I visited the ferry operator's yard yesterday. Their maintenance team wants a tethered underwater vehicle (ROV) that brushes slime and young weed off hulls at the berth, instead of docking each boat. They will build one, for their own fleet, and no more are planned: volume is one a year.

- The hulls are aluminium under soft paint. Flat bottoms and steep sides both need cleaning, down to 10 m, in salt and fresh basins of up to 25 °C.
- They stock 300 mm nylon disc brushes with an 8 mm hexagon shank. Each brush in use presses with 30 N and must stand 50 N from the hull. At least 500 mm of width should be brushed per pass, at 0.1 to 0.2 m/s.
- Brushes are changed on the pontoon, in gloves, without tools.
- The quay supply gives 48 V and up to 62 A through 15 m of cable in a 16 mm sleeve. Cleaning should take no more than 1,450 W at the vehicle.
- It carries their stereo camera, kept dry and looking ahead: 124 x 29 x 26 mm, two M4 threads 95 mm apart. It also carries their sealed scanning sonar, 77 mm across and 83 mm long, and they want an all-round picture from it. The pilot must see the brushes at work.
- Ready to dive, with its cable coiled outside, it goes into a locker 850 mm long, 800 mm wide and 550 mm high. Two people lift it, so 25 kg at most.
- With the power gone it must float up by itself.
- Anyone beside it must be able to stop every propeller and brush by hand.

The maker is a small prototype workshop. It can't make moulds or dies for a single vehicle, and one fitter puts everything together with hand tools.

## Design

**Pressing on a hull that offers no grip**

The brushes decide the layout. The stocked brush is 300 mm across, but its outer tips meet the hull on a 280 mm circle. One brush misses the 500 mm. Three abreast need 900 mm and miss the locker. Two give 2 x 280 = 560 mm, and turning them in opposite senses cancels their torque on the vehicle.

Something has to push them on with 60 N in all. Magnets are useless on aluminium, so thrusters do it. I choose a flooded 16 V unit with a 76 mm propeller, which gives about 51 N. The vehicle turns its underside to the hull and rests on three places: two brushes at the bow and a driven pair of rubber-covered drums astern.

Where the drums go matters. With their axle amidships, the vertical thrusters stand only 65 mm either side of it. The fore pair gives 2 x 51 x 0.065 = 6.6 N m, and reversing the aft pair at best doubles that, while the brushes need 60 x 0.277 = 16.6 N m. So the axle goes far aft, 473 mm behind the spindles. The need rises to 60 x 0.473 = 28.4 N m, but every vertical thruster now helps. Two of them, 261 mm ahead of the axle, give 26.6 N m, which is not enough. A second pair at 131 mm brings the total to 40 N m. In normal work the fore ones run at about 46 N and the aft ones at 17 N, which leaves some 65 N on the drums.

Four more thrusters lie level at 45° on the corners. Together they push at most 4 x 51 x 0.707 = 144 N ahead, less what the bow pair loses by running in reverse, and also steer. Both drums sit on one axle, so they scrub a little in turns. I accept that for one motor fewer.

**Arms and wet gears**

Each brush hangs on an arm with two pivots, set by hand before the dive. An arm is two aluminium plates, 20 x 6.35 mm, closed over printed tongues 20.3 mm thick. Disc springs keep 1.3 kN in each M6 pivot bolt as the plastic creeps. Two grit washers then hold 1,300 x 0.5 x 2 x 0.007 = 9 N m, against a brush peak of 5.5 N m. A snag at the rim's far side can bring more, 5.5/0.14 x (0.174 + 0.14) = 12 N m at the root, and slip the arm; a pin in a slot then ends its travel.

The 50 N knock, spread over the brush, acts at most 174 mm from the root: 8.7 N m. On the rim alone it has nearly twice that lever: 50 x (0.174 + 0.14) = 15.7 N m. Printed plates would have to be 11.5 mm thick and leave 10 mm for the tongue between them. At the bolt hole that is 13.7 x 10²/6 = 228 mm³, so 69 MPa, which is too much for printed ASA. So the plates are aluminium, and the height they save goes to the tongue: 13.7 x 20.3²/6 = 941 mm³, so 17 MPa. The two plates have 2 x 13.7 x 6.35²/6 = 184 mm³, so 85 MPa, about a third of their yield strength. I still want a proof load there.

A brush at 30 N with a friction of 0.5 at a mean radius of 0.12 m needs 1.8 N m. The drive is rated at 3. It has a flooded motor, a 7:1 planetary head and a 2:1 bevel pair, so 5,600 rpm at the motor becomes 400 at the brush. A worm would need offset shafts; with bevels, motor and spindle share the middle plane of a 74 mm wide box. The spindle is turned in 316 stainless, and its collar bears on the lower bush, so brush load bypasses the gears. A keyless chuck takes the hexagon shank, so a brush comes off without tools.

The drums use the same motor and bevels with a 49:1 head: 57 rpm on a 76 mm tread is 0.23 m/s. The rated 3 N m is 79 N at the tread, more than rubber can hold with 65 N on it.

Nothing in these drives is sealed. A shaft seal would be one more thing to leak, so the gears run in waterproof grease and are rinsed and greased after each dive. That is a chore the team takes on.

**One dry tube**

The stereo camera sizes the housing. A flange takes about 14 mm off a tube's bore, so a 5 inch tube leaves some 113 mm for a 124 mm camera. A 6 inch acrylic tube, 300 mm long, leaves 138. It is clear, so a third camera looks down through it. Stock tube isn't round enough for O-rings, so the ends are bored to 155 mm. Each aluminium flange has two radial rings and one face ring, all squeezed 20%. The port is 12 mm acrylic: at 10 m, 1.26 x 0.1 x (69/12)² = 4.2 MPa.

All cables enter through the rear cap, which has 22 holes. Thruster cables run aft inside the side frames; brush cables hang in free loops that follow the arms.

Cleaning takes about 84 A at 16 V. Sent down the cable at 16 V, that loses 84 x 0.062 = 5 V in 8 AWG cores. So 48 V comes down at some 31 A, loses 2 V, and a converter on board makes the 16 V. Converter and eleven speed controllers shed about 60 W into an aluminium block bolted to the cap. I estimate 0.4 K/W to the sea, so the block settles near 50 °C in 25 °C water.

Two magnet caps on the roof hold potted reed switches closed in the contactor's coil circuit. Pulling either one stops all eleven motors, and no contact is ever wet.

**One vehicle, no moulds**

Frames, roof, guards, arm bracket and boxes are filament-printed in ASA, which stands sun and sea. They are printed solid, so they hold no air and weigh almost nothing under water. Thruster brackets, arm bracket, motor boxes and sonar bracket are laid down so that their load bends them along the layers. Metal inserts take the screws. Flanges and cap are turned, the port and heat block milled, the tray, arm plates and foam cut by laser. Twenty-four foam slices under the roof hold the lift high, and six more in the cradles set the trim, with seven steel discs that can be moved or taken off.

The fitter builds both sides with their thrusters, joins them by the cradles, and hangs arm bracket, foot and crawler below. The outside cables go in next. The housing is closed, proved by vacuum and laid in its saddles, then the roof, cowl, lamps and arms follow. In service, with stern cover, sonar bracket and the cap's two stays off, the cap draws the tray out astern. The outside cables need over 300 mm of slack for that. Where it can lie, clear of drums and propellers, has to be worked out; the model doesn't show it yet. A vertical thruster's screws lie behind the tube, so changing one means opening the housing to free its cable, and taking off a lamp pod and the whole side. That is my price for plain outer faces.

**Against the brief**

- Brushed width: met, 560 mm. A strip stays between the brushes, about 70 mm wide in the normal setting and 18 mm with the arms fully in, so passes must overlap.
- 30 N per brush: met on thrust under a flat bottom. With the arms fully forward the need is 29.4 N m, or 48 N from each fore thruster and 17 N from each aft one. On a steep side the couple of weight and lift comes on top; it has to be worked out before release, and the hold tested.
- 50 N knock: met by the sums in the plates, on the rim as well, with 85 MPa. The tongues' 17 MPa leaves out the notch at the bolt hole, which can about double it, past the some 30 MPa that printed ASA stands. That must be worked out, and the tongues widened if need be. The proof load is still to come.
- 0.1 to 0.2 m/s: the gearing gives up to 0.23. The drums' grip on wet paint is to be tested.
- Brush change: no tool is needed. Whether a gloved hand closes the jaws firmly enough for 5.5 N m is to be tested.
- 1,450 W: 84 x 16 / 0.97 = 1,386 W plus about 50 W of electronics. That is just inside in the normal setting, and to be tested. With the arms fully forward the fore thrusters take some 3 A more, which would bring it to about 1,480 W. So the autopilot is set to slow the brushes until the converter is back at 84 A, or 1,386 + 50 = 1,436 W. That takes 3 of the brushes' 25 A, and with it about an eighth of their speed. Another 10 W lamp and a second contactor's coil, both called for below, would use up the 14 W left, so the 84 A must then be set a little lower.
- 10 m: stresses are low; the sealed housing is to be pressure-tested.
- Salt water: not shown. Stainless screws sit wet in anodised aluminium; anodes or insulation aren't drawn yet and must be settled.
- Stereo camera: met, 124 mm in a 138 mm bore, on two M4 screws 95 mm apart.
- View of the brushes: met on angle. A dome camera of 150° under the bow has both spindles 58° off its axis; the brushes' aft rims lie outside its view. The lamps stand abreast of the spindles and shine ahead, so a lamp for the brushes must be added.
- All-round sonar: missed. It hangs astern and sees about 260°, for the undercarriage shades the sector ahead; the stereo camera covers part of that. The sonar must move to a stand on the roof, head up and above the lanyard, where the locker leaves 550 - 480 = 70 mm; the tether's shadow and the trim have to be worked out.
- Locker: met as drawn, with arms at their worst settings: 763 long, 685 wide, and 480 high over the lanyard. With the sonar's 41 mm head above that, it will be about 521 high; the 29 mm left must be checked once the stand is drawn.
- 25 kg: met on estimate, at 17 kg. Solid prints may bring it near 20.
- Floating up: I estimate 0.6 kgf of spare lift in the sea, and 0.4 in fresh water with the discs off. The aluminium arm plates and their bolts cost 0.17 kgf of lift, so two of the slices in the bow cradle are there to give 0.28 back; it has room for one more. To be tested when trimming. The cable isn't in this: its copper alone weighs 0.13 kgf a metre under water, so five metres would use up the lift. I must ask the buyer whether the sleeve floats it; if not, it needs floats.
- Hand stop: met while the contactor works, as either cap opens it and it feeds all eleven motors. Welded contacts would defeat that, so a second contactor in series must be added.

The model that follows still has the sonar astern, and lacks the lamp for the brushes, the second contactor and the anodes or insulation. I won't release it for building until all that is drawn and the open sums are done.

design.py (build123d, millimetres) builds the pieces and their assembly, and ends with product, the parts list, where each made piece names the folder of its shop programs. Its other words: bodies: what moves as one, the first standing still; joins: how the copies of a body hold; joints: a tree, each at 0 in the pose drawn; stops: copies that meet at the end of a range; couples: gears, screws, belts and cables; cables: drawn only; order: each copy with the way it comes from, and how far; show: about six seconds of the product at work; yearly: how many are made in a year; spec: the ratings, loads, sizes and flows of such a product; drives: what moves each axis; tools: tool points with their payload; balances: it walks, flies, swims or balances. Part 1 of 4:

FILE: design.py
"""Tethered hull-cleaning ROV: eight thrusters round a clear pressure tube, two brushes on swing arms, a crawler aft."""

import math
from functools import cache

from build123d import *


# Hull pieces are measured from the middle of the port's outer face: y runs aft, z up.
AXIS_Z = 265
SIDES = (1, -1)

# Pressure housing, 6 inch series
PORT_D, PORT_T = 171, 12
PORT_TAB_X, PORT_TAB_H = 89, 26
PORT_SCREWS, PORT_PCD = 10, 162
TUBE_D, TUBE_BORE, TUBE_L, TUBE_SEAT, TUBE_SEAT_L = 165.1, 152.4, 300, 155, 24
TUBE_BAND, TUBE_BAND_L = 163.5, 10
COLLAR_D, COLLAR_T, SPIGOT_L, SPIGOT_D, FLANGE_BORE = 176, 10, 22, 154.8, 138
SEAL_CORD, SEAL_BORE, SEAL_ROOT, SEAL_GROOVE, SEAL_AT = 3.5, 149, 149.4, 4.6, (7.5, 15.5)
FACE_CORD, FACE_BORE, FACE_GROOVE, FACE_DEPTH = 2.5, 143, 3.3, 2
CAP_T = 12
TUBE_Y = PORT_T + COLLAR_T
MID_Y = TUBE_Y + TUBE_L / 2
CAP_Y = TUBE_Y + TUBE_L + COLLAR_T
GLAND_PITCH, GLAND_ROW, GLAND_HOLE, GLAND_HEAD, GLAND_THREAD = 21, 19, 10.2, 14, 20  # M10 x 1.5 penetrators
GLANDS = [(k * GLAND_PITCH, s * row * GLAND_ROW) for s in SIDES
          for row, ks in ((1, (-2.5, -1.5, -0.5, 0.5, 1.5, 2.5)), (2, (-2, -1, 0, 1, 2))) for k in ks]
GLAND_WAY = 20  # every hole on a cable's way passes its penetrator's 18 mm head
END_PLAY, CAP_STAY_L, CAP_STAY_H, CAP_STAY_X = 0.2, 29, 68, 70

# Side frames and cradles
FRAME_X, FRAME_T, FRAME_L = 87, 12, 299
FRAME_TOP, FRAME_BOTTOM = 58, -74
HALF_W = FRAME_X + FRAME_T
FRAME_MID = FRAME_X + FRAME_T / 2
FRAME_Y = MID_Y - FRAME_L / 2
CRADLE_BOTTOM, CRADLE_KNEE, CRADLE_FLOOR_W, CRADLE_FLOOR = -122, -92, 72, 4
CRADLE_SCREWS, CRADLE_GRIP = (18, 134), 10  # from the middle of the hull
KEEL_X, KEEL_BOLTS, KEEL_BOSS = 56, (72, 136), 12  # from the middle of the hull
SADDLE_R, PAD_T, PAD_W, PAD_ARC = 84.2, 3, 6, 48
RIB_X, RIB_W, RIB_H, BELLY_WINDOW = 44, 4, 22, (36, 40)
KEEL_FLOATS = ((0, 1, 3), (0, 1, 2))  # slices' places from the outer ends of bow and stern cradle; the bow takes one more for tools
WALL = 3

# Roof
ROOF_TOP, ROOF_R = 131, 69
NOSE_Y, BROW_Y, BROW_X = 4, 21, 60
SEAMS, ROOF_END, COVER_T = (154, 234), 380, 6
RIB_T, FLOAT_T, FLOAT_BAYS, FLOAT_PLAY, FLOAT_GAP = 4.5, 25, (5, 3, 3), 0.5, 14
BAY_STARTS = (SEAMS[0] - FLOAT_BAYS[0] * FLOAT_T - FLOAT_PLAY, SEAMS[0] + RIB_T, SEAMS[1] + RIB_T)
LAST_RIB_Y = BAY_STARTS[2] + FLOAT_BAYS[2] * FLOAT_T + FLOAT_PLAY
TIE_X, TIE_Z, TIE_L = 48, 92, 310
LIP_L, LIP_T, LIP_PLAY = 3, 1.4, 0.3
ROOF_SCREW_Y, ROOF_SCREW_Z = 144, 50  # from the middle of the hull
EAR_X, EAR_Z, EAR_R, EAR_END, FLARE_END = 104, 80, 12, 38, 74
LOOP_Y, LOOP_W = 168, 16
VENT_Y, PLUG_YS = 72, (108, 250)
TOWER_Y, TOWER_TOP, TETHER_Y, TETHER_D = 262, 174, 294, 16
TETHER_COLLAR, KEYHOLE_Y = (26, 12), TETHER_Y + 10
LUG_X, LUG_Z, LUG_Y, LUG_T, CLAMP_T, CLAMP_BITE = 39, 141, 316, 12, 21, 0.8
TAIL_EAR_X, TAIL_EAR_Z, TAIL_EAR_Y, TAIL_EAR_R = 108, 64, 341, 10
CHIN_BOTTOM, CHEEK_X, CHIN_BOLT_Z, CHIN_SCREW_Z, PORT_ROOM = -95, 108, -65, 28, 172

# Thrusters: the pad has four M3 on a 19 mm square
DUCT_R, DUCT_L, DUCT_PAD, PAD_PITCH, PROP_R, HUB_R = 48.5, 50, 50, 19, 38, 19
TAIL_TIP, NOSE_TIP, DUCT_SCREW_Z, LEAD_Z = 50, -63, -19, -40
LIFT_X, LIFT_Y, LIFT_Z = HALF_W + DUCT_PAD, 65, 33
VECTOR_ANGLE, VECTOR_Z, STRUT_Y, STRUT_L = 45, -2, 116, 41
STRUT_W, STRUT_H, STRUT_FOOT, STRUT_SCREW_Z, PAD_GRIP = 32, 36, 9, 22, 7
GUARD_TOP, GUARD_H, GUARD_POCKET, GUARD_R = 54, 40, 54, 69
GUARD_FACETS = [(GUARD_R, 8), (58, 37), (44, 46)]  # from a duct's axis to the horn's tip
GUARD_SCREW_Y, GUARD_SCREW_ZS = 22, (24, 44)
CABLE_WINDOWS, WINDOW_Z, WINDOW_H = ((0, 22), (58, 56), (109, 34)), -57, 20
LAMP_SLOT_Y, LAMP_SLOT_Z = 124, 39
POCKET, POCKET_PITCH, POCKET_Z = (56, 48), 64, -15

# Lamps
LAMP_X, LAMP_Y, LAMP_Z, LAMP_D, LAMP_BODY, LAMP_L = 131, -104, 68, 92, 74, 38
LAMP_RIM, LAMP_PCD, LEDS, LED_PCD = 8, 84, 6, 32
LENS_RINGS, LENS_RIBS = (50, 62, 74), 6
POD_D, POD_RING_END, POD_PLATE, POD_SCREW = 100, -70, 8, (102, 50)

# Arms: plan of one plate from its root, by way of knee and crank, to the wrist
ROOT_X, ROOT_Y, ARM_TOP = 30, -28, -98
KNEE, CRANK, WRIST = (90, -10), (138, 8), (159, -21)
ARM_W, ARM_T = 20, 6.35
# Disc springs keep 1.3 kN in a pivot's bolt: 4.6 MPa on its printed tongue, and 9 N m on two grit washers at a friction of 0.5
TONGUE_T, GRIT_T, PIVOT_WASHER, SPRING_PACK = 20.3, 0.5, 18, (6.2, 12.5, 4.4)
ARM_GAP = TONGUE_T + 2 * GRIT_T
ARM_H = 2 * ARM_T + ARM_GAP
STOP_R, ROOT_RANGE, WRIST_RANGE = 16, (-6, 6), (-20, 10)
BOX_SWEEP = 20

# Drive boxes, from the spindle's axis at the box's top: x runs toward the motor
BOX_FROM, BOX_TO, BOX_W, BOX_H, LID_T = -23, 96, 74, 55, 6
BOX_LUG = (32, 48)
ROOM_W, ROOM_TOP, ROOM_FLOOR, ROOM_END = 48, -5, -47, 88
LID_SCREWS = [(-30, -8), (30, -47)]
MOTOR_Z, MOTOR_D, GEARHEAD_L, MOTOR_L, MOTOR_PCD = -25.5, 40, 26, 33, 25
BRUSH_RATIO, CRAWLER_RATIO = 7, 49  # planetary heads of one and of two stages
MOTOR_FACE, MOTOR_GRIP, MOTOR_LEAD = ROOM_END - MOTOR_L - GEARHEAD_L, 4, -52
MODULE, PINION_TEETH, WHEEL_TEETH, FACE_WIDTH, BACKLASH = 1.25, 16, 32, 7, 0.2
PINION_BACK, PINION_PIN, WHEEL_BACK, WHEEL_PIN = 28, 24.8, 20.5, 17  # from the cones' apex
SHAFT_D, JOURNAL_D, FLAT_AT = 9.525, 9.47, 4  # 3/8 inch bushes and bores
BUSH_D, BUSH_L, BUSH_FLANGE, BUSH_FLANGE_T, BUSH_PRESS = 12.7, 8, 17.5, 1.2, 0.04
THRUST_WASHER_T = 0.8  # leaves each shaft 0.3 of end float
PILOT_D, PILOT_PLAY, PILOT_L, PILOT_BUSH, PILOT_FLANGE = 5, 0.05, 7, 8, 11
COLLAR_Z, SPINDLE_COLLAR, CHUCK_Z, SPINDLE_END, CHUCK_SCREW_Z = -56.3, 15, -60, -75, -66
CHUCK_D, CHUCK_L = 42, 50
SHANK_D, SHANK_FOOT, SHANK_GRIP = 8, 2, 24
BRUSH_D, DISC_D, DISC_Z, DISC_T, BRUSH_HUB, TUFTS = 300, 248, -124, 6, 68, 72

# Foot, brush camera, crawler and sonar
# The sole stands clear while the brushes work: they may give or wear by 19 mm before it lands, and 30 N takes about 9.
FOOT_Y, FOOT_END, FOOT_LIFT, LEG_T, FOOT_WALL, ARCH_W, ARCH_H = 16, 118, 14, 16, 6, 36, 27
SHIN_W, SHIN_T, SHIN_Z = 13, 12, -200
BRISTLE_ROOM = 11  # between foot and bristles, however arms and wrists are set
FOOT_LEDGE, CRAWLER_FLANGE, CRAWLER_WEB = 16, 8, 8
TAIL_T = ARM_H - (ARM_TOP - CRADLE_BOTTOM)
BRUSH_CAMERA_Y, BRUSH_CAMERA, BRUSH_CAMERA_DOME, BRUSH_CAMERA_PITCH, BRUSH_CAMERA_WAY = 16, (30, 36, 28), 11, 18, (-26, -146)
DRUM_D, DRUM_CORE, DRUM_WALL, DRUM_FROM, DRUM_L, CLEATS, DRUM_PIN = 76, 68, 2, 39, 115, 24, 14
AXLE_Y, AXLE_Z = 368, DRUM_D / 2 - AXIS_Z  # far enough aft that the vertical thrusters press the brushes
AXLE_COLLAR, AXLE_FLOAT = (19, 9.5), 0.1
STAY_Y, STAY_ZS, STAY_L = 322, (-160, -244), 420
END_X, END_T, END_LUG_ZS = 156, 8, (-181, -210)
AXLE_L, AXLE_CHAMFER = 2 * (END_X + END_T), 0.4
SONAR_Y, SONAR_Z, SONAR_D, SONAR_H, SONAR_PCD = 452, -76, 77, 83, 60
SHELF_T, SHELF_W, SHELF_FROM, SHELF_SCREW = 6, BOX_H, 385, (16, 391)
TRIM_D, TRIM_T, TRIM_WEIGHTS, TRIM_ZS = 36, 8, (4, 3), (-170, -96)  # at the foot and at the stern; either bolt takes four

# Tray and electronics
BLOCK_W, BLOCK_L, BLOCK_H, BLOCK_GRIP, BLOCK_BOLT_XS, BLOCK_SCREW_XS = 122, 96, 16, 44, (-32, 0, 32), (-46, -16, 16, 46)
TRAY_Z, TRAY_T, TRAY_W, TRAY_FROM, TRAY_LAP = BLOCK_H / 2, 4.76, 124, 51, 11
TRAY_TOP, BLOCK_Y = TRAY_Z + TRAY_T, CAP_Y - BLOCK_L
BULKHEAD_Y, BULKHEAD_T, BULKHEAD_SCREW = 40, 6, (24, 58)
CAMERA_W, CAMERA_H, CAMERA_T, CAMERA_Z, CAMERA_PITCH = 124, 29, 26, 7, 95
BELLY_CAMERA_Y, BELLY_CAMERA_PITCH, POST_L, SPACER_L, COMPUTER_SPACER = 152, 30, 28, 6, 10
IMU_Z, LEAK_Z, PILOT_Y, PILOT_PAD_T = 40, -57, 90, 3
MODULE_X, LOGIC_Y, LOGIC, INTERFACE_Y, INTERFACE = 47, 142, (26, 48, 14), 131, (24, 30, 12)
COMPUTER_X, COMPUTER_Y, COMPUTER_HOLES = -32, 95, [(x, y) for x in (-24.5, 24.5) for y in (-39, 19)]  # M2.5 at 58 x 49
SOCKET_Y, PLUG_NOSE, PLUG_L = 44, 10, 26
USB_SOCKETS, USB_NOSE = [(x, z) for x in (19, 1) for z in (-5, -13.5)], (12, 4.5)  # USB-A
NETWORK_SOCKET, NETWORK_NOSE = (-18.5, -9), (11.7, 8)  # RJ45
BLOWER_X, BLOWER_Y, BLOWER, BLOWER_TAB = 22, 93, (40, 40, 15), 24
BOARD_Y, BOARD_W, BOARD_L, BOARD_T = 140, 62, 44, 1.6
BOARD_HOLES = [(x, y) for x in (-27, 27) for y in (-18, 18)]
BRICK_Y, BRICK, BRICK_HOLES = 279, (117, 61, 13), [(x, y) for x in (-53.35, 53.35) for y in (-25.4, 25.4)]  # full brick
RELAY_X, RELAY_Y, RELAY, FUSE_X, FUSE_Y, FUSE, FUSE_TAB = -38, 196, (26, 34, 24), -10, 200, (16, 32, 20), 21
CONTROLLERS, CONTROLLER_PITCH, CONTROLLER, CONTROLLER_PLAY = 11, 10, (7, 32, 17), 0.2
CONTROLLER_XS = [(k - (CONTROLLERS - 1) / 2) * CONTROLLER_PITCH for k in range(CONTROLLERS)]
MOTOR_NOSE, MOTOR_PLUG_L = (4.5, 12, 6), 12
RACK_Y, RACK_W, RACK_H, RACK_BASE, RACK_SCREW_X = 262, 122, 15, 3, 57.5
FUSE_BLOCK_Y, FUSE_BLOCK, FUSE_BLOCK_GRIP, FUSE_BLOCK_SCREW_X = 204, (120, 28, 31), 8, 56
SIGNAL_WAY, FEED_WAY, DATA_WAY, SIGNAL_HOLE, FEED_HOLE = (16, 227), (46, 160), (16, 177), 14, 22
BOARD_PLUGS = dict(left_lamp=(-17, 15), loop=(-6, 15), supply=(6, 15), right_lamp=(17, 15),
                   sonar=(-25.5, 9.5), leak=(-17, -16), pilot=(0, -16), coil=(17, -16))

# Holes for screws and heat-set inserts
CLEAR = {2.5: 2.9, 3: 3.4, 4: 4.5, 5: 5.5, 6: 6.4}
HEAD_ROOM = {3: 6.4, 4: 8, 5: 9.6}
INSERT_L = {3: 5, 4: 6, 5: 8}
TAPPING_PILOT = 2.3

X, Y, Z = Vector(1, 0, 0), Vector(0, 1, 0), Vector(0, 0, 1)
ON, UNDER = (Align.CENTER, Align.CENTER, Align.MIN), (Align.CENTER, Align.CENTER, Align.MAX)
CUT, KEEP = Mode.SUBTRACT, Mode.INTERSECT


# ---------------------------------------------------------------- features

def polar(r, angle):
    return r * math.cos(math.radians(angle)), r * math.sin(math.radians(angle))


def bearing_of(a, b):
    return math.degrees(math.atan2(b[1] - a[1], b[0] - a[0]))


def seat(at, out):
    """The place of a screw's head, or of a hole's mouth, on a face that looks toward out."""
    return Location(Plane(at, z_dir=out))


def sunk(seats, depth):
    return [s * Pos(0, 0, -depth) for s in seats]


def turned_over(seats):
    return [s * Rot(180, 0, 0) for s in seats]


def station(y):
    """The plane across the hull at y, with x to the right and z up."""
    return Plane.XZ.offset(-y)


def both(half):
    return [*half, *((-x, y) for x, y in reversed(half) if x)]


def outline(points, plane=Plane.XY, radius=0):
    with BuildSketch(plane) as sketch:
        Polygon(*points, align=None)
        if radius:
            fillet(sketch.vertices(), radius)
    return sketch.sketch


def hexagon(flats, z):
    with BuildSketch(Plane.XY.offset(z)) as sketch:
        RegularPolygon(flats / 2, 6, major_radius=False)
    return sketch.sketch


def turned(points, mode=Mode.ADD):
    """A section of (radius, z), turned about z."""
    revolve(outline(points, Plane.XZ), Axis.Z, mode=mode)


def block(xs, ys, zs, mode=Mode.ADD):
    with Locations((sum(xs) / 2, sum(ys) / 2, sum(zs) / 2)):
        Box(*(abs(b - a) for a, b in (xs, ys, zs)), mode=mode)


def disc(d, z0, z1, mode=Mode.ADD, at=((0, 0),)):
    with Locations(*((x, y, (z0 + z1) / 2) for x, y in at)):
        Cylinder(d / 2, abs(z1 - z0), mode=mode)


def drill(seats, d, depth, mode=CUT):
    with Locations(*seats):
        Cylinder(d / 2, depth, align=UNDER, mode=mode)


def lead_in(seats, d, size=0.5):
    with Locations(*seats):
        Cone(d / 2 - size, d / 2 + size, 2 * size, align=UNDER, mode=CUT)


def screw_holes(seats, m, grip, well=0):
    """Clearance holes under the heads, and wells over them."""
    drill(seats, CLEAR[m], grip)
    if well:
        drill(sunk(seats, -well), HEAD_ROOM[m], well)


def insert_holes(seats, m):
    drill(seats, m + 1, INSERT_L[m] + 2)


def blind_threads(seats, m):
    drill(seats, m, BLIND_THREAD)
    drill(seats, m - PITCH[m], BLIND_DRILLED)


def local(place, seats):
    return [place.inverse() * s for s in seats]


# ---------------------------------------------------------------- where the screws sit

def ring_seats(z, pcd, count, start=90):
    return [seat((*polar(pcd / 2, start + 360 * k / count), z), Z) for k in range(count)]


def pad_seats(x):
    """The four screws of a thruster's pad, in the thruster's own frame."""
    return [seat((x, a * PAD_PITCH / 2, b * PAD_PITCH / 2), X) for a in SIDES for b in SIDES]


def lift_place(end):
    """A vertical thruster on a side frame, tail up and pad inward."""
    return Pos(LIFT_X, end * LIFT_Y, LIFT_Z) * Rot(0, 0, 180)


def strut_place(end):
    return Pos(HALF_W, end * STRUT_Y, VECTOR_Z) * Rot(0 if end < 0 else 180, 0, 0)


STRUT_WAY = Vector(*polar(1, -VECTOR_ANGLE))
ON_STRUT = Location(Plane(STRUT_WAY * (STRUT_L + DUCT_PAD), x_dir=-STRUT_WAY, z_dir=STRUT_WAY.cross(Z)))
DUCT_SCREW_SEATS = [Rot(0, 0, 90 * k) * seat((DUCT_R - 1, 0, DUCT_SCREW_Z), X) for k in range(4)]
AMIDSHIPS = [Pos(0, MID_Y, 0), Pos(0, MID_Y, 0) * Rot(0, 0, 180)]
BOW_THRUSTER = AMIDSHIPS[0] * strut_place(-1) * ON_STRUT

# in the frame of the right-hand side, from the middle of the hull
LIFT_SEATS = [lift_place(e) * s for e in SIDES for s in pad_seats(DUCT_PAD + PAD_GRIP)]
STRUT_SEATS = [seat((STRUT_FOOT, 0, s * STRUT_SCREW_Z), X) for s in SIDES]
GUARD_SEATS = [seat((HALF_W, s * GUARD_SCREW_Y, z), -X) for s in SIDES for z in GUARD_SCREW_ZS]
CORNER_SEATS = [strut_place(e) * s for e in SIDES for s in sunk(STRUT_SEATS, STRUT_FOOT)]
ROOF_SEATS = [seat((HALF_W, e * ROOF_SCREW_Y, ROOF_SCREW_Z), X) for e in SIDES]
SILL_SEATS = [seat((FRAME_MID, e * y, FRAME_BOTTOM), -Z) for e in SIDES for y in CRADLE_SCREWS]
# in the frame of the bow cradle, from the middle of the hull
CRADLE_SEATS = [seat((s * FRAME_MID, -y, FRAME_BOTTOM - CRADLE_GRIP), -Z) for s in SIDES for y in CRADLE_SCREWS]
KEEL_SEATS = [seat((s * KEEL_X, -y, CRADLE_BOTTOM), -Z) for s in SIDES for y in KEEL_BOLTS]
# in the hull's frame
EAR_SEATS = [seat((s * EAR_X, NOSE_Y, EAR_Z), -Y) for s in SIDES]
CHEEK_SEATS = [seat((s * POD_SCREW[0], NOSE_Y, POD_SCREW[1]), -Y) for s in SIDES]
CHIN_BOLT_SEATS = [seat((s * FRAME_MID, FRAME_Y, CHIN_BOLT_Z), -Y) for s in SIDES]
CHIN_SCREW_SEATS = [seat((s * FRAME_MID, FRAME_Y, CHIN_SCREW_Z), -Y) for s in SIDES]
CAP_STAY_SEATS = [seat((s * FRAME_MID, FRAME_Y + FRAME_L, e * CHIN_SCREW_Z), Y) for s in SIDES for e in SIDES]
ROOF_INSERT_SEATS = sunk([p * s for p in AMIDSHIPS for s in ROOF_SEATS], FRAME_T + 0.2)
TIE_SEATS = [seat((s * TIE_X, BAY_STARTS[0], TIE_Z), Y) for s in SIDES]
LUG_SEATS = [seat((s * LUG_X, LUG_Y, LUG_Z), -Y) for s in SIDES]
TAIL_EAR_SEATS = [seat((s * TAIL_EAR_X, TAIL_EAR_Y, TAIL_EAR_Z), -Y) for s in SIDES]
PLUG_SEATS = [seat((0, y, ROOF_TOP), Z) for y in PLUG_YS]
FOOT_SEATS = sunk([AMIDSHIPS[0] * s for s in KEEL_SEATS], -TAIL_T - FOOT_LEDGE)
CRAWLER_SEATS = sunk([AMIDSHIPS[1] * s for s in KEEL_SEATS], -CRAWLER_FLANGE)
SONAR_PLACE = Pos(0, SONAR_Y, SONAR_Z)
SONAR_SEATS = ring_seats(0, SONAR_PCD, 4, 45)
SHELF_SEATS = [seat((s * SHELF_SCREW[0], SHELF_SCREW[1], CRADLE_BOTTOM), Z) for s in SIDES]
SHELF_BACK = AXLE_Y + BOX_W / 2
TRIM_SEATS = [seat((0, FOOT_END, TRIM_ZS[0]), Y), seat((0, SHELF_BACK - SHELF_T, TRIM_ZS[1]), -Y)]
BRUSH_CAMERA_PLACE = Pos(0, BRUSH_CAMERA_Y, CRADLE_BOTTOM - TAIL_T)
BRUSH_CAMERA_SEATS = [seat((s * BRUSH_CAMERA_PITCH / 2, BRUSH_CAMERA[1] / 2, 0), Z) for s in SIDES]
LAMP_SEATS = ring_seats(0, LAMP_PCD, 3, 60)
# in a drive box's frame
LID_SEATS = [seat((BOX_FROM, y, z), -X) for y, z in LID_SCREWS]
GREASE_SEAT = seat((BOX_FROM - LID_T, 0, MOTOR_Z), -X)
MOTOR_PLACE = Location(Plane((MOTOR_FACE, 0, MOTOR_Z), x_dir=Z, z_dir=-X))
MOTOR_SEATS = [Pos(0, 0, -MOTOR_L - GEARHEAD_L) * Rot(180, 0, 0) * s for s in ring_seats(0, MOTOR_PCD, 4, 45)]
CRAWLER_PLACE = Location(Plane((BOX_H / 2, AXLE_Y, AXLE_Z), x_dir=Z, z_dir=X))


def lamp_place(side):
    return Location(Plane((side * LAMP_X, LAMP_Y, LAMP_Z), x_dir=side * X, z_dir=-Y))


# ---------------------------------------------------------------- roof

def arch(y, inset=0, base=FRAME_TOP):
    """The roof's section: a flat crown between two quarter rounds."""
    with BuildSketch(station(y)) as sketch:
        with Locations((0, ROOF_TOP / 2 - ROOF_R)):
            RectangleRounded(2 * (HALF_W - inset), ROOF_TOP + 2 * (ROOF_R - inset), ROOF_R - inset)
        with Locations((0, base)):
            Rectangle(4 * HALF_W, 2 * ROOF_TOP, align=(Align.CENTER, Align.MIN), mode=KEEP)
    return sketch.sketch


def anchor(plane):
    """An anchor-shaped vent, its crown on the origin and its shank along the plane's y."""
    with BuildSketch(plane) as sketch:
        with Locations((0, 24)):
            Circle(24)
        with Locations((0, 29)):
            Circle(25.5, mode=CUT)
        with Locations((0, 15)):
            Rectangle(60, 40, align=(Align.CENTER, Align.MIN), mode=CUT)
        Polygon((-2.5, 2), (2.5, 2), (1.5, 28), (-1.5, 28), align=None)
        with Locations((0, 24)):
            SlotOverall(28, 3)
    return sketch.sketch


def roof_shell(y0, y1, bays):
    """A length of roof, hollow in its bays."""
    extrude(arch(y0), y1 - y0, dir=Y)
    for start, end in bays:
        extrude(arch(start, WALL), end - start, dir=Y, mode=CUT)


def lip(y):
    """The tongue that keys a section into the next one's rib, so that the loops lift the whole roof"""
    extrude(arch(y, WALL - LIP_T) - arch(y, WALL), LIP_L, dir=Y)
    extrude(arch(y, -1) - arch(y, 0.6), 0.8, dir=-Y, mode=CUT)  # a step marks the seam


def rib_holes(y0, y1):
    """Groove for the lip, holes for the tie rods, and the cables' way."""
    extrude(arch(y0, WALL - LIP_T - LIP_PLAY) - arch(y0, WALL + LIP_PLAY), LIP_L + LIP_PLAY, dir=Y, mode=CUT)
    screw_holes([seat((s * TIE_X, y1, TIE_Z), Y) for s in SIDES], 5, y1 - y0)
    extrude(outline(both([(FLOAT_GAP, 91), (FLOAT_GAP, 120)]), station(y0), 5), y1 - y0, dir=Y, mode=CUT)


def saddle(y0, y1, d=2 * SADDLE_R):
    drill([seat((0, y1, 0), Y)], d, y1 - y0)


def port_room():
    """A lip round the port stands ahead of the front flange's collar, and keeps the flange in the tube."""
    saddle(0, FRAME_Y, PORT_ROOM)
    saddle(PORT_T - END_PLAY, FRAME_Y, COLLAR_D + 1)


def roof_legs(y0, y1):
    """Two legs that reach down inside the side frames and take their screws."""
    for s in SIDES:
        block((s * 60, s * (FRAME_X - 0.2)), (y0, y1), (ROOF_SCREW_Z - 8, FRAME_TOP))


def ear_outline(side, y, swell=1):
    """The ear that swells from the roof's shoulder; swell 0 lies inside the roof."""
    full = [(BROW_X, 118), (80, 109), (EAR_X + 7, EAR_Z + 10), (EAR_X + EAR_R, EAR_Z),
            (EAR_X + 9, EAR_Z - 9), (HALF_W - 1, 63), (BROW_X, 63)]
    flush = [(BROW_X, 118), (78, 108), (91, 90), (94, 80), (96, 71), (HALF_W - 2, 63), (BROW_X, 63)]
    return outline([(side * x, z) for x, z in (full if swell else flush)], station(y))


def make_bow_roof():
    brow = [(BROW_X, FRAME_TOP), (BROW_X, 78), (50, 95), (28, 110), (10, 114)]
    crown = [(BROW_X, FRAME_TOP), (BROW_X, 100), (BROW_X - 1, 124), (HALF_W - ROOF_R, ROOF_TOP - 0.2), (10, ROOF_TOP - 0.2)]
    with BuildPart() as roof:
        extrude(arch(NOSE_Y), SEAMS[0] - NOSE_Y, dir=Y)
        for s in SIDES:
            loft([ear_outline(s, NOSE_Y), ear_outline(s, EAR_END), ear_outline(s, FLARE_END, 0)], ruled=True)
        # the ears sweep forward from the brow
        extrude(outline(both([(EAR_X - EAR_R, NOSE_Y - 1), (EAR_X - EAR_R, NOSE_Y), (BROW_X, BROW_Y)])), ROOF_TOP + 1, dir=Z, mode=CUT)
        loft([outline(both(brow), station(NOSE_Y)), outline(both(crown), station(BROW_Y))], ruled=True)
        extrude(arch(BAY_STARTS[0], WALL), SEAMS[0], dir=Y, mode=CUT)
        lip(SEAMS[0])
        roof_legs(FRAME_Y, FRAME_Y + 11)
        port_room()
        saddle(FRAME_Y, SEAMS[0])
        # two eyes let the air out of the bow
        for s in SIDES:
            extrude(outline([(s * 62, 117), (s * 62, 99), (s * 84, 97)], station(0), 1.5), BAY_STARTS[0], dir=Y, mode=CUT)
        extrude(anchor(Plane.XY.offset(ROOF_TOP).shift_origin((0, VENT_Y, ROOF_TOP))), WALL + 1, dir=-Z, mode=CUT)
        drill(PLUG_SEATS[:1], GLAND_HOLE, WALL)
        insert_holes(EAR_SEATS + TIE_SEATS, 5)
        insert_holes([s for s in ROOF_INSERT_SEATS if s.position.Y < MID_Y], 4)
    return roof.part


def make_middle_roof():
    with BuildPart() as roof:
        for s in SIDES:
            with BuildSketch(station(LOOP_Y)):
                with BuildLine():
                    Polyline((s * 82, 100), (s * 42, 125), (s * 42, 158), (s * 50, 158))
                    ThreePointArc((s * 50, 158), (s * 76, 137), (s * 82, 100))
                make_face()
                with BuildLine():
                    Polyline((s * 76, 106), (s * 49, 122), (s * 49, 151))
                    ThreePointArc((s * 49, 151), (s * 70, 133), (s * 76, 106))
                make_face(mode=CUT)
            extrude(amount=LOOP_W, dir=Y)
        roof_shell(*SEAMS, [(BAY_STARTS[1], SEAMS[1])])
        saddle(*SEAMS)
        rib_holes(SEAMS[0], BAY_STARTS[1])
        lip(SEAMS[1])
    return roof.part


def lug_outline(y):
    return outline(both([(LUG_X + 11, ROOF_TOP - 8), (LUG_X + 11, LUG_Z + 11)]), station(y), 6)


def tail_ears(y):
    with BuildSketch(station(y)) as sketch:
        for s in SIDES:
            Polygon((s * 92, 82), (s * 92, FRAME_TOP), (s * (TAIL_EAR_X - 6), FRAME_TOP),
                    (s * (TAIL_EAR_X + 4), TAIL_EAR_Z + 8), align=None)
            with Locations((s * TAIL_EAR_X, TAIL_EAR_Z)):
                Circle(TAIL_EAR_R)
    return sketch.sketch


def make_stern_roof():
    tower = [(10, TOWER_Y), (24, TOWER_Y + 20), (24, LUG_Y - 10), (14, LUG_Y + 8)]
    mouth = [(8, TOWER_Y + 5), (20, TOWER_Y + 22), (20, LUG_Y - 11), (12, LUG_Y + 3)]
    rear_rib = FRAME_Y + FRAME_L
    with BuildPart() as roof:
        extrude(outline(both(tower), Plane.XY.offset(TOWER_TOP), 2), TOWER_TOP - ROOF_TOP + 1, dir=-Z)
        extrude(lug_outline(LUG_Y), LUG_T, dir=Y)
        extrude(tail_ears(TAIL_EAR_Y), ROOF_END - TAIL_EAR_Y, dir=Y)
        roof_shell(SEAMS[1], ROOF_END, [(BAY_STARTS[2], LAST_RIB_Y), (rear_rib, ROOF_END)])
        roof_legs(rear_rib - 11, rear_rib)
        saddle(SEAMS[1], ROOF_END)
        rib_holes(SEAMS[1], rear_rib)
        extrude(outline(both(mouth), Plane.XY.offset(TOWER_TOP), 2), 22, dir=-Z, mode=CUT)
        disc(TETHER_D + 0.2, ROOF_TOP - WALL, TOWER_TOP, CUT, [(0, TETHER_Y)])
        # with the clamp off, the tether's collar and penetrators pass through a keyhole
        disc(TETHER_COLLAR[0] + 1, ROOF_TOP - 2 * TETHER_COLLAR[1], TOWER_TOP, CUT, [(0, KEYHOLE_Y)])
        block((-7.3, 7.3), (TETHER_Y, LUG_Y + LUG_T), (ROOF_TOP + 0.7, LUG_Z + 8.3), CUT)  # way for the clamp's jaw
        block((-8, 8), (TOWER_Y, TETHER_Y - 12), (ROOF_TOP, ROOF_TOP + 10), CUT)
        block((-8, 8), (TOWER_Y + 8, TETHER_Y - 12), (ROOF_TOP - WALL, ROOF_TOP), CUT)  # air vent
        drill(PLUG_SEATS[1:], GLAND_HOLE, WALL)
        screw_holes(LUG_SEATS, 6, LUG_T)
        screw_holes(TAIL_EAR_SEATS, 6, ROOF_END - TAIL_EAR_Y)
        insert_holes([s for s in ROOF_INSERT_SEATS if s.position.Y > MID_Y], 4)
    return roof.part


def make_tether_clamp():
    """Two bolts draw its jaw into the tower, against the tether's sleeve."""
    y = LUG_Y + LUG_T
    with BuildPart() as clamp:
        extrude(lug_outline(y), CLAMP_T, dir=Y)
        block((-HALF_W, HALF_W), (y, y + CLAMP_T), (0, ROOF_TOP + 1), CUT)
        block((-7, 7), (TETHER_Y + 5, y), (ROOF_TOP + 1, LUG_Z + 8))
        disc(TETHER_D, ROOF_TOP, TOWER_TOP, CUT, [(0, TETHER_Y - CLAMP_BITE)])
        screw_holes(sunk(LUG_SEATS, LUG_T), 6, CLAMP_T)
    return clamp.part


def make_stern_cover():
    with BuildPart() as cover:
        extrude(arch(ROOF_END), COVER_T, dir=Y)
        extrude(tail_ears(ROOF_END), COVER_T, dir=Y)
        extrude(outline(both([(46, 40), (26, 112)]), station(ROOF_END), 10), COVER_T, dir=Y, mode=CUT)
        screw_holes(TAIL_EAR_SEATS, 6, ROOF_END + COVER_T - TAIL_EAR_Y)
    return cover.part


def make_float():
    """One slice of the buoyancy foam under the roof"""
    with BuildPart() as slab:
        extrude(Plane.XZ.to_local_coords(arch(0, WALL + 0.5, FRAME_TOP + 0.5)), FLOAT_T, dir=Z)
        block((-HALF_W, FLOAT_GAP), (0, ROOF_TOP), (0, FLOAT_T), CUT)
        disc(2 * SADDLE_R, 0, FLOAT_T, CUT)
        disc(CLEAR[5], 0, FLOAT_T, CUT, [(TIE_X, TIE_Z)])
    return slab.part


def make_keel_float():
    """One slice of the foam in the cradles; it sits on the floor between the ribs"""
    floor, ledge, rib = (CRADLE_BOTTOM + h for h in (CRADLE_FLOOR, KEEL_BOSS + 0.5, RIB_H + 0.5))
    half = [(RIB_X - 0.5, floor), (RIB_X - 0.5, rib), (RIB_X + RIB_W + 0.5, rib), (RIB_X + RIB_W + 0.5, ledge),
            (FRAME_X - 2, ledge), (FRAME_X - 2, FRAME_BOTTOM - 1)]
    with BuildPart() as slab:
        extrude(outline(both(half)), FLOAT_T, dir=Z)
        disc(2 * SADDLE_R, 0, FLOAT_T, CUT)
    return slab.part


def make_front_cowl():
    """The lower half of the ring round the port; its notches key the port's tabs, and its lip holds the flange."""
    half = [(CHEEK_X, FRAME_TOP - 0.3), (CHEEK_X, 0), (HALF_W, -4), (HALF_W, -46),
            (CHEEK_X - 3, -55), (CHEEK_X - 3, -86), (70, -88), (45, CHIN_BOTTOM)]
    with BuildPart() as cowl:
        extrude(outline(both(half), station(NOSE_Y), 3), FRAME_Y - NOSE_Y, dir=Y)
        port_room()
        block((-BROW_X - 8, BROW_X + 8), (0, FRAME_Y), (0, ROOF_TOP), CUT)
        block((-PORT_TAB_X - 0.5, PORT_TAB_X + 0.5), (0, FRAME_Y), (-PORT_TAB_H / 2 - 0.8, PORT_TAB_H / 2 + 0.8), CUT)
        screw_holes(sunk(CHIN_BOLT_SEATS, NOSE_Y - FRAME_Y), 5, FRAME_Y - NOSE_Y)
        screw_holes(sunk(CHIN_SCREW_SEATS, -14), 4, 14, 6)
        insert_holes(CHEEK_SEATS, 4)
    return cowl.part


# ---------------------------------------------------------------- frame

FRAME_TURN = Rot(0, 0, 90)


def make_side_frame():
    """Carries two vertical thrusters, their guard and two corner brackets; x runs along the hull."""
    inner = station(-FRAME_X)
    with BuildPart() as frame:
        block((-FRAME_L / 2, FRAME_L / 2), (-HALF_W, -FRAME_X), (FRAME_BOTTOM, FRAME_TOP))
        with BuildSketch(inner):  # ways for the cables
            for x, length in CABLE_WINDOWS:
                with Locations(*{(x, WINDOW_Z), (-x, WINDOW_Z)}):
                    RectangleRounded(length, WINDOW_H, 6)
            with Locations((LAMP_SLOT_Y, LAMP_SLOT_Z), (-LAMP_SLOT_Y, LAMP_SLOT_Z)):
                SlotOverall(28, GLAND_WAY)
        extrude(amount=FRAME_T, mode=CUT)
        with BuildSketch(inner):  # pockets on the inner face
            with Locations((0, POCKET_Z)), GridLocations(POCKET_PITCH, 0, 3, 1):
                RectangleRounded(*POCKET, 6)
        extrude(amount=FRAME_T - WALL, mode=CUT)
        screw_holes(local(FRAME_TURN, LIFT_SEATS), 3, PAD_GRIP, FRAME_T - PAD_GRIP)
        screw_holes(local(FRAME_TURN, sunk(GUARD_SEATS, -FRAME_T / 2)), 4, FRAME_T / 2, FRAME_T / 2)
        screw_holes(local(FRAME_TURN, ROOF_SEATS), 4, FRAME_T)
        insert_holes(local(FRAME_TURN, SILL_SEATS + CORNER_SEATS), 4)
        for place in AMIDSHIPS:  # either end can be the bow
            for m, seats in ((5, CHIN_BOLT_SEATS), (4, CAP_STAY_SEATS)):
                insert_holes([s for s in local(place * FRAME_TURN, seats) if s.position.Y < 0], m)
    return frame.part


def make_cap_stay():
    """Hooks round the rear flange and cap; two holes over the cap's screw heads set the tray level"""
    end, face = FRAME_Y + FRAME_L, CAP_Y + CAP_T
    with BuildPart() as stay:
        block((CAP_STAY_X, HALF_W), (end, end + CAP_STAY_L), (-CAP_STAY_H / 2, CAP_STAY_H / 2))
        saddle(end, CAP_Y + 1, COLLAR_D + 0.6)
        saddle(end, face + END_PLAY, PORT_D + 0.6)
        heads = [s for s in (CAP_PLACE * Pos(0, 0, CAP_T) * r for r in RIM_SEATS) if s.position.X > CAP_STAY_X]
        drill(sunk(heads, face - end - CAP_STAY_L), CAP_HEAD[3][0] + 0.4, end + CAP_STAY_L - face)
        lead_in(turned_over(sunk(heads, -END_PLAY)), CAP_HEAD[3][0] + 0.4, 0.4)
        screw_holes(sunk(CAP_STAY_SEATS[:2], -CAP_STAY_L), 4, CAP_STAY_L)
    return stay.part


def make_cradle():
    """Half of the trough under the tube, with a saddle at its outer end."""
    end = -FRAME_L / 2
    outer = [(HALF_W, FRAME_BOTTOM), (HALF_W, CRADLE_KNEE), (HALF_W - 9, CRADLE_BOTTOM + 12), (CRADLE_FLOOR_W, CRADLE_BOTTOM)]
    inner = [(FRAME_X, FRAME_BOTTOM), (HALF_W - WALL, CRADLE_KNEE + 6), (HALF_W - WALL, CRADLE_KNEE),
             (HALF_W - 11.5, CRADLE_BOTTOM + 14), (CRADLE_FLOOR_W - 1, CRADLE_BOTTOM + CRADLE_FLOOR)]
    boss = [(FRAME_X - 1, FRAME_BOTTOM), (HALF_W - 1, FRAME_BOTTOM), (HALF_W - 1, CRADLE_KNEE),
            (HALF_W - 10, CRADLE_BOTTOM + 13), (FRAME_X - 1, CRADLE_BOTTOM + 11)]
    with BuildPart() as cradle:
        extrude(outline(both(outer), station(end)), -end - 0.1, dir=Y)
        extrude(outline(both(inner), station(end + PAD_W + 1)), -end, dir=Y, mode=CUT)
        for s in SIDES:  # bosses with a notch for each screw's head, floor ribs and the keel's bosses
            for y in CRADLE_SCREWS:
                extrude(outline([(s * x, z) for x, z in boss], station(-y)), 7, both=True)
                block((s * (FRAME_MID - 4), s * HALF_W), (-y - 4, -y + 4), (CRADLE_BOTTOM, FRAME_BOTTOM - CRADLE_GRIP), CUT)
            block((s * RIB_X, s * (RIB_X + RIB_W)), (end, -0.1), (CRADLE_BOTTOM, CRADLE_BOTTOM + RIB_H))
            for y in KEEL_BOLTS:
                block((s * (RIB_X + RIB_W), s * (KEEL_X + 7)), (-y - 7, -y + 7), (CRADLE_BOTTOM, CRADLE_BOTTOM + KEEL_BOSS))
        saddle(end, 0)
        screw_holes(CRADLE_SEATS, 4, CRADLE_GRIP)
        insert_holes(KEEL_SEATS, 5)
        wide, long = BELLY_WINDOW  # for the belly camera
        extrude(outline(both([(wide, -long), (wide, long)]), Plane.XY.offset(CRADLE_BOTTOM), 8), CRADLE_FLOOR, dir=Z, mode=CUT)
    return cradle.part


def make_guard():
    """A faceted wing that holds two vertical ducts between its horns."""
    top, centres = Plane.XY.offset(GUARD_TOP), [(LIFT_X, s * LIFT_Y) for s in SIDES]
    half = [(HALF_W, 36), (LIFT_X, LIFT_Y), *((LIFT_X + x, LIFT_Y + y) for x, y in reversed(GUARD_FACETS))]
    with BuildPart() as guard:
        with BuildSketch(top) as plan:
            Polygon(*((x, -y) for x, y in half), *reversed(half), align=None)
            with Locations(*centres):
                Circle(GUARD_POCKET, mode=CUT)
            fillet([v for v in plan.vertices() if v.X > LIFT_X and abs(v.Y) > LIFT_Y], 1.5)
            with Locations((HALF_W + 18, 0)):
                Circle(11, mode=CUT)
        extrude(amount=GUARD_H, dir=-Z)
        with BuildSketch(top.offset(-WALL)):  # hollow from below
            Polygon((LIFT_X + 8, -30), (LIFT_X + GUARD_R - WALL, -LIFT_Y), (LIFT_X + GUARD_R - WALL, LIFT_Y), (LIFT_X + 8, 30), align=None)
            with Locations(*centres):
                Circle(GUARD_POCKET + WALL, mode=CUT)
        extrude(amount=GUARD_H, dir=-Z, mode=CUT)
        extrude(anchor(Plane((LIFT_X + GUARD_R - 6, 0, GUARD_TOP), x_dir=Y, z_dir=Z)), WALL, dir=-Z, mode=CUT)
        disc(6, GUARD_TOP - WALL, GUARD_TOP, CUT, [(LIFT_X + GUARD_R - 40, 0)])
        insert_holes(GUARD_SEATS, 4)
    return guard.part


def make_thruster_bracket():
    """Holds a level thruster at 45 degrees; turned over, it fits the other corners."""
    pad = Plane(STRUT_WAY * STRUT_L, x_dir=Z, z_dir=STRUT_WAY)
    with BuildPart() as bracket:
        with BuildSketch(pad):
            RectangleRounded(STRUT_H, STRUT_W, 5)
        extrude(amount=STRUT_L + STRUT_W, dir=-STRUT_WAY)
        chamfer(bracket.faces().sort_by(Axis(pad.origin, STRUT_WAY))[-1].edges(), 1.5)
        with BuildSketch(Plane.YZ):
            RectangleRounded(46, 2 * STRUT_SCREW_Z + 12, 6)
        extrude(amount=STRUT_FOOT, dir=X)
        block((-2 * STRUT_L, 0), (-2 * STRUT_L, 2 * STRUT_L), (-STRUT_H, STRUT_H), CUT)
        screw_holes([ON_STRUT * s for s in pad_seats(DUCT_PAD + PAD_GRIP)], 3, PAD_GRIP, STRUT_L + STRUT_W)
        screw_holes(STRUT_SEATS, 4, STRUT_FOOT)
    return bracket.part


@cache
def lamp_pod():
    """A ring for the lamp, a hood back to the ear, and a faceted cheek outside the bow thruster."""
    face = lamp_place(1)
    cheek = [(56, 6), (56, 46), (42, 82), (16, 104), (14, 100), (38, 79), (52, 45), (52, 6)]
    ear_plate = [(EAR_X - EAR_R + 1, POD_SCREW[1] - 7), (LAMP_X, POD_SCREW[1] - 7),
                 (LAMP_X, EAR_Z + 22), (EAR_X - EAR_R + 1, EAR_Z + EAR_R)]
    across_duct = Plane(BOW_THRUSTER.position + Plane(BOW_THRUSTER).z_dir * (DUCT_L / 2 + 10), x_dir=STRUT_WAY, z_dir=STRUT_WAY.cross(Z))
    with BuildPart() as pod:
        with BuildSketch(station(POD_RING_END)) as front:
            with Locations((LAMP_X, LAMP_Z)):
                Circle(POD_D / 2)
        with BuildSketch(station(NOSE_Y)) as back:
            with Locations((LAMP_X + 3, LAMP_Z - 2)):
                Circle(POD_D / 2 - 8)
        loft([front.sketch, back.sketch])
        block((0, LAMP_X - 12), (POD_RING_END, NOSE_Y - POD_PLATE), (0, ROOF_TOP), CUT)
        block((0, 2 * LAMP_X), (POD_RING_END, NOSE_Y), (0, POD_SCREW[1] - 6), CUT)
        drill([face * Pos(0, 0, -3)], POD_D, POD_RING_END - LAMP_Y - 3, Mode.ADD)
        extrude(outline(cheek, across_duct), DUCT_L + 4, dir=-across_duct.z_dir)
        block((LAMP_X, 2 * LAMP_X), (NOSE_Y, 2 * LAMP_X), (0, ROOF_TOP), CUT)
        extrude(outline(ear_plate, station(NOSE_Y), 6), POD_PLATE, dir=-Y)
        drill([face], LAMP_D + 0.6, LAMP_RIM)
        drill([face], LAMP_BODY + 0.6, NOSE_Y - POD_PLATE - LAMP_Y)
        lead_in(sunk([face], LAMP_RIM), LAMP_BODY + 0.6)
        drill([BOW_THRUSTER * Pos(0, 0, DUCT_L / 2 + 3)], 2 * DUCT_R + 5, DUCT_L + 6)
        drill([face], GLAND_WAY, NOSE_Y - LAMP_Y)
        insert_holes([face * s for s in sunk(LAMP_SEATS, LAMP_RIM)], 3)
        screw_holes(sunk(EAR_SEATS[:1], -POD_PLATE), 5, POD_PLATE, 10)
        screw_holes(sunk(CHEEK_SEATS[:1], -POD_PLATE), 4, POD_PLATE, 10)
    return pod.part


def make_right_lamp_pod():
    return lamp_pod()


def make_left_lamp_pod():
    return mirror(lamp_pod(), Plane.YZ)


# ---------------------------------------------------------------- arms

ROOT_STOP, WRIST_STOP = bearing_of((0, 0), KNEE), bearing_of(WRIST, CRANK)
STOP_PINS = [polar(STOP_R, ROOT_STOP), tuple(a + b for a, b in zip(WRIST, polar(STOP_R, WRIST_STOP)))]


def tongue(plane, start, end):
    """A pivot's tongue about the plane's origin, with a lobe for the arc slot in which the arm's stop pin runs from start to end."""
    with BuildSketch(plane) as sketch:
        Circle(ARM_W / 2)
        with BuildLine():
            arc = CenterArc((0, 0), STOP_R - 2, start, end - start, mode=Mode.PRIVATE)
        SlotArc(arc, ARM_W - 5)
    return sketch.sketch


def stop_slot(plane, start, end):
    play = math.degrees(0.2 / STOP_R)
    with BuildSketch(plane) as sketch:
        Circle(CLEAR[6] / 2 - 0.05)
        with BuildLine():
            arc = CenterArc((0, 0), STOP_R, start + play, end - start - 2 * play, mode=Mode.PRIVATE)
        SlotArc(arc, 3.4)
    return sketch.sketch


def make_arm_plate():
    """Two of these, one over the other, make an arm; turned over, they make the other arm."""
    path = [(0, 0), KNEE, CRANK, WRIST]
    with BuildPart() as plate:
        with BuildSketch():
            for a, b in zip(path, path[1:]):
                with Locations(((a[0] + b[0]) / 2, (a[1] + b[1]) / 2)):
                    Rectangle(math.dist(a, b), ARM_W, rotation=bearing_of(a, b))
            with Locations(*path):
                Circle(ARM_W / 2)
        extrude(amount=ARM_T / 2, both=True)
        chamfer(plate.edges().filter_by(Plane.XY), 0.5)  # leads the tongues into the fork
        disc(CLEAR[6] - 0.1, -ARM_T, ARM_T, CUT, [path[0], CRANK, WRIST])
        disc(3, -ARM_T, ARM_T, CUT, STOP_PINS)
    return plate.part


def make_arm_spacer():
    with BuildPart() as spacer:
        disc(ARM_W - 4, 0, ARM_GAP)
        chamfer(spacer.edges().filter_by(GeomType.CIRCLE), 0.4)
        disc(CLEAR[6], 0, ARM_GAP, CUT)
    return spacer.part


def make_arm_bracket():
    """Two tongues for the arms, on a tail that is bolted between cradle and foot."""
    bottom = ARM_TOP - ARM_H
    head = [(0, ROOT_Y - 8), (ROOT_X - 12, ROOT_Y - 8), (ROOT_X - 12, ROOT_Y + 8), (ROOT_X + 8, ROOT_Y + 20), (ROOT_X + 8, FRAME_Y - 0.2)]
    tail = [(ROOT_X + 8, 0), (KEEL_X + LEG_T / 2, FOOT_Y), (KEEL_X + LEG_T / 2, FOOT_END)]
    with BuildPart() as bracket:
        extrude(outline(both(head[1:]), Plane.XY.offset(bottom), 2), ARM_H, dir=Z)
        disc(40, bottom, ARM_TOP, CUT, [(0, ROOT_Y - 20)])
        extrude(outline(both(tail), Plane.XY.offset(bottom), 4), TAIL_T, dir=Z)
        for s in SIDES:
            plane = Plane((s * ROOT_X, ROOT_Y, ARM_TOP - ARM_H / 2), x_dir=s * X, z_dir=s * Z)
            swing = [ROOT_STOP + a for a in ROOT_RANGE]
            extrude(outline([(0, -ARM_W / 2), (ARM_W / 2, 8), (6, 24), (-16, 24), (-16, -4)], plane), TONGUE_T / 2, both=True)
            extrude(tongue(plane, *swing), TONGUE_T / 2, both=True)
            extrude(stop_slot(plane, *swing), TONGUE_T / 2, both=True, mode=CUT)
        screw_holes(sunk(FOOT_SEATS, FOOT_LEDGE), 5, TAIL_T)
        screw_holes([BRUSH_CAMERA_PLACE * s for s in sunk(BRUSH_CAMERA_SEATS, -6)], 3, 6, TAIL_T - 6)
    return bracket.part

def drive_box():
    """The gear room and the motor's trough, open toward the lid and through a stepped window."""
    block((BOX_FROM, BOX_TO), (-BOX_W / 2, BOX_W / 2), (-BOX_H, 0))
    block((BOX_FROM, MOTOR_FACE + 2), (-ROOM_W / 2, ROOM_W / 2), (ROOM_FLOOR, ROOM_TOP), CUT)
    drill([seat((ROOM_END, 0, MOTOR_Z), X)], MOTOR_D + 0.6, ROOM_END - MOTOR_FACE)
    lead_in([seat((MOTOR_FACE + 2, 0, MOTOR_Z), -X)], MOTOR_D + 0.6, 0.8)
    block((14, ROOM_END - MOTOR_L), (-28, 28), (MOTOR_Z + 10, 0), CUT)
    block((ROOM_END - MOTOR_L, ROOM_END), (-21, 21), (MOTOR_Z + 10, 0), CUT)
    disc(BUSH_D, -BOX_H, ROOM_FLOOR, CUT)
    lead_in([seat((0, 0, -BOX_H), -Z)], BUSH_D)
    insert_holes([seat((BOX_FROM, s * y, z), -X) for y, z in LID_SCREWS for s in SIDES], 3)  # for a box of either hand


def motor_holes(well):
    screw_holes([MOTOR_PLACE * s for s in sunk(MOTOR_SEATS, -MOTOR_GRIP)], 3, MOTOR_GRIP, well)


@cache
def brush_box():
    plane = Plane((*BOX_LUG, -ARM_H / 2))
    swing = [WRIST_STOP - BOX_SWEEP - a for a in WRIST_RANGE[::-1]]
    with BuildPart() as box:
        extrude(outline([(-22, -14), (22, -14), (8, 6), (-10, 12)], plane), TONGUE_T / 2, both=True)
        extrude(tongue(plane, *swing), TONGUE_T / 2, both=True)
        extrude(stop_slot(plane, *swing), TONGUE_T / 2, both=True, mode=CUT)
        drive_box()
        disc(PILOT_BUSH, ROOM_TOP, 0, CUT)
        lead_in([seat((0, 0, ROOM_TOP), -Z)], PILOT_BUSH)
        motor_holes(BOX_TO - ROOM_END - MOTOR_GRIP)
    return box.part


def make_right_motor_box():
    return brush_box()


def make_left_motor_box():
    return mirror(brush_box(), Plane.XZ)


def make_box_lid():
    with BuildPart() as lid:
        block((BOX_FROM - LID_T, BOX_FROM), (-BOX_W / 2, BOX_W / 2), (-BOX_H, 0))
        chamfer(lid.edges().group_by(Axis.X)[-1], 0.6)
        block((BOX_FROM, BOX_FROM + 1.5), (0.3 - ROOM_W / 2, ROOM_W / 2 - 0.3), (ROOM_FLOOR + 0.3, ROOM_TOP - 0.3))  # pilot
        screw_holes(sunk(LID_SEATS, -LID_T), 3, LID_T)
        insert_holes([GREASE_SEAT], 4)  # port for rinsing the gears, and for their waterproof grease
    return lid.part


# ---------------------------------------------------------------- undercarriage

def make_foot():
    """Two legs with faceted shins, and a cross wall."""
    top, low, toe = CRADLE_BOTTOM - TAIL_T, FOOT_LIFT - AXIS_Z, ARM_TOP + DISC_Z
    inner, outer = KEEL_X - LEG_T / 2, KEEL_X + LEG_T / 2
    side = [(FOOT_Y, top), (FOOT_Y, low), (FOOT_END - 5, low), (FOOT_END, low + 5), (FOOT_END, top)]
    shin = [(inner + 1, top - 12), (inner - SHIN_W, SHIN_Z), (inner + 1, low + 10)]
    screws_at = [(s.position.X, s.position.Y) for s in FOOT_SEATS]
    arm_aft = Pos(ROOT_X, ROOT_Y) * Rot(0, 0, ROOT_RANGE[1])
    nearest = (arm_aft * Pos(*WRIST) * Rot(0, 0, BOX_SWEEP + WRIST_RANGE[0]) * Pos(-BOX_LUG[0], -BOX_LUG[1])).position
    with BuildPart() as foot:
        extrude(outline(side, Plane.YZ), outer, both=True)
        block((-inner, inner), (0, FOOT_END - FOOT_WALL), (low, top), CUT)
        chamfer([e for e in foot.edges().filter_by(Axis.Z).group_by(Axis.Y)[0] if math.isclose(abs(e.center().X), outer)], 8)  # clears the bristles
        extrude(outline(both([(ARCH_W / 2, low - 10), (ARCH_W / 2, low + ARCH_H)]), station(FOOT_END), 4), FOOT_WALL, dir=-Y, mode=CUT)
        for s in SIDES:
            extrude(outline([(s * x, z) for x, z in shin], station(FOOT_Y)), SHIN_T, dir=Y)
            # a pocket in each leg's outer face takes the screws' heads; its floor rises over the toe
            pocket = [(FOOT_Y + 12, top - FOOT_LEDGE), (FOOT_Y + 12, toe + 12), (FOOT_Y + 34, toe + 12), (FOOT_Y + 60, low + FOOT_LEDGE),
                      (FOOT_END - 10, low + FOOT_LEDGE), (FOOT_END - 10, top - FOOT_LEDGE)]
            extrude(outline(pocket, Plane.YZ.offset(s * outer), 3), LEG_T - WALL, dir=-s * X, mode=CUT)
        # the toes are set back behind the brushes, which come nearest with arms aft and wrists forward
        block((-outer, outer), (FOOT_Y, FOOT_Y + SHIN_T), (low, toe), CUT)
        disc(BRUSH_D + 2 * BRISTLE_ROOM, low, toe, CUT, [(s * nearest.X, nearest.Y) for s in SIDES])
        disc(CLEAR[5], top - FOOT_LEDGE, top, CUT, screws_at)
        disc(HEAD_ROOM[5], low, top - FOOT_LEDGE, CUT, screws_at)  # screws and driver come straight up through the soles
        screw_holes(TRIM_SEATS[:1], 6, FOOT_WALL)
        drill([seat((BRUSH_CAMERA_WAY[0], FOOT_END, BRUSH_CAMERA_WAY[1]), Y)], GLAND_WAY, FOOT_WALL)
    return foot.part


def make_crawler_box():
    """A drive box behind the stern cradle, on a flange and a web, with two bosses for the stays"""
    top, middle = CRADLE_BOTTOM - AXLE_Z, -BOX_H / 2
    near, far = (AXLE_Y - MID_Y - y for y in reversed(KEEL_BOLTS))
    stays, low = AXLE_Y - STAY_Y, STAY_ZS[1] - AXLE_Z - 6
    web = [(low, BOX_W / 2 - 1), (top - 1, BOX_W / 2 - 1), (top - 1, far), (top - 16, far), (STAY_ZS[0] - AXLE_Z, stays + 6), (low, stays + 6)]
    with BuildPart() as box:
        with BuildSketch(Plane.YZ.offset(top)):
            with Locations(((near + far) / 2, middle)):
                RectangleRounded(far - near + 16, 2 * KEEL_X + 16, 8)
            with Locations(*(((near + far) / 2, middle + s * KEEL_X / 2) for s in SIDES)):
                RectangleRounded(far - near - 16, KEEL_X - 20, 6, mode=CUT)
        extrude(amount=CRAWLER_FLANGE, dir=-X)
        block((top - CRAWLER_FLANGE, top), (0, near), (-BOX_H, 0))
        block((BOX_TO, top), (-BOX_W / 2, BOX_W / 2), (-BOX_H, 0))
        extrude(outline(web, Plane.XY.offset(middle)), CRAWLER_WEB / 2, both=True)
        for z in STAY_ZS:
            block((z - AXLE_Z - 6, z - AXLE_Z + 6), (BOX_W / 2, stays + 6), (-BOX_H, 0))
        drive_box()
        disc(BUSH_D, ROOM_TOP, 0, CUT)
        lead_in([seat((0, 0, 0), Z)], BUSH_D)
        motor_holes(top - ROOM_END - MOTOR_GRIP)
        disc(CLEAR[3], -BOX_H, 0, CUT, [(z - AXLE_Z, stays) for z in STAY_ZS])
        screw_holes(local(CRAWLER_PLACE, CRAWLER_SEATS), 5, CRAWLER_FLANGE)
        insert_holes(local(CRAWLER_PLACE, SHELF_SEATS), 4)
    return box.part


def make_sonar_bracket():
    """Hangs the sonar astern, with its head between the cradle's floor and the drums' tops"""
    wall, top, side = SHELF_BACK - SHELF_T, SONAR_Z + SHELF_T, SHELF_W / 2
    section = [(SHELF_FROM, CRADLE_BOTTOM), (SHELF_BACK, CRADLE_BOTTOM), (SHELF_BACK, SONAR_Z), (SONAR_Y + side, SONAR_Z), (SONAR_Y + side, top),
               (wall, top), (wall, CRADLE_BOTTOM + SHELF_T), (SHELF_FROM, CRADLE_BOTTOM + SHELF_T)]
    cheek = [(SHELF_FROM, CRADLE_BOTTOM + 1), (wall + 1, CRADLE_BOTTOM + 1), (wall + 1, top - 1),
             (SONAR_Y, top - 1), (wall + 6, top + 12), (wall - 6, top + 12)]
    with BuildPart() as bracket:
        extrude(outline(section, Plane.YZ), side, both=True)
        for s in SIDES:
            extrude(outline(cheek, Plane.YZ.offset(s * side)), WALL + 1, dir=-s * X)
        screw_holes(sunk(SHELF_SEATS, -SHELF_T), 4, SHELF_T)
        screw_holes([SONAR_PLACE * s for s in sunk(SONAR_SEATS, -SHELF_T)], 3, SHELF_T, 12)
        screw_holes(TRIM_SEATS[1:], 6, SHELF_T)
        disc(GLAND_WAY, SONAR_Z, top, CUT, [(0, SONAR_Y)])
    return bracket.part


def make_crawler_drum():
    """A spoked drum; its tread rolls on the hull and drives the vehicle along it"""
    with BuildPart() as drum:
        with BuildSketch():
            Circle(DRUM_CORE / 2)
            Circle(DRUM_CORE / 2 - DRUM_WALL, mode=CUT)
            Circle(SHAFT_D / 2 + 0.1 + DRUM_WALL)
            with PolarLocations(DRUM_CORE / 4, 3):
                Rectangle(DRUM_CORE / 2 - DRUM_WALL, DRUM_WALL)
        extrude(amount=DRUM_L)
        chamfer(drum.faces().sort_by(Axis.Z)[-1].outer_wire().edges(), 0.6)  # leads the tread on
        disc(22, 0, 2 * DRUM_PIN)
        disc(SHAFT_D + 0.2, 0, DRUM_L, CUT)
        lead_in([seat((0, 0, 0), -Z)], SHAFT_D + 0.2)
        drill([seat((0, DRUM_D / 2, DRUM_PIN), Y)], 3, DRUM_D / 2 + 12)
        drill([seat((0, DRUM_D / 2, DRUM_PIN), Y)], 6, DRUM_D / 2 - 12)
    return drum.part
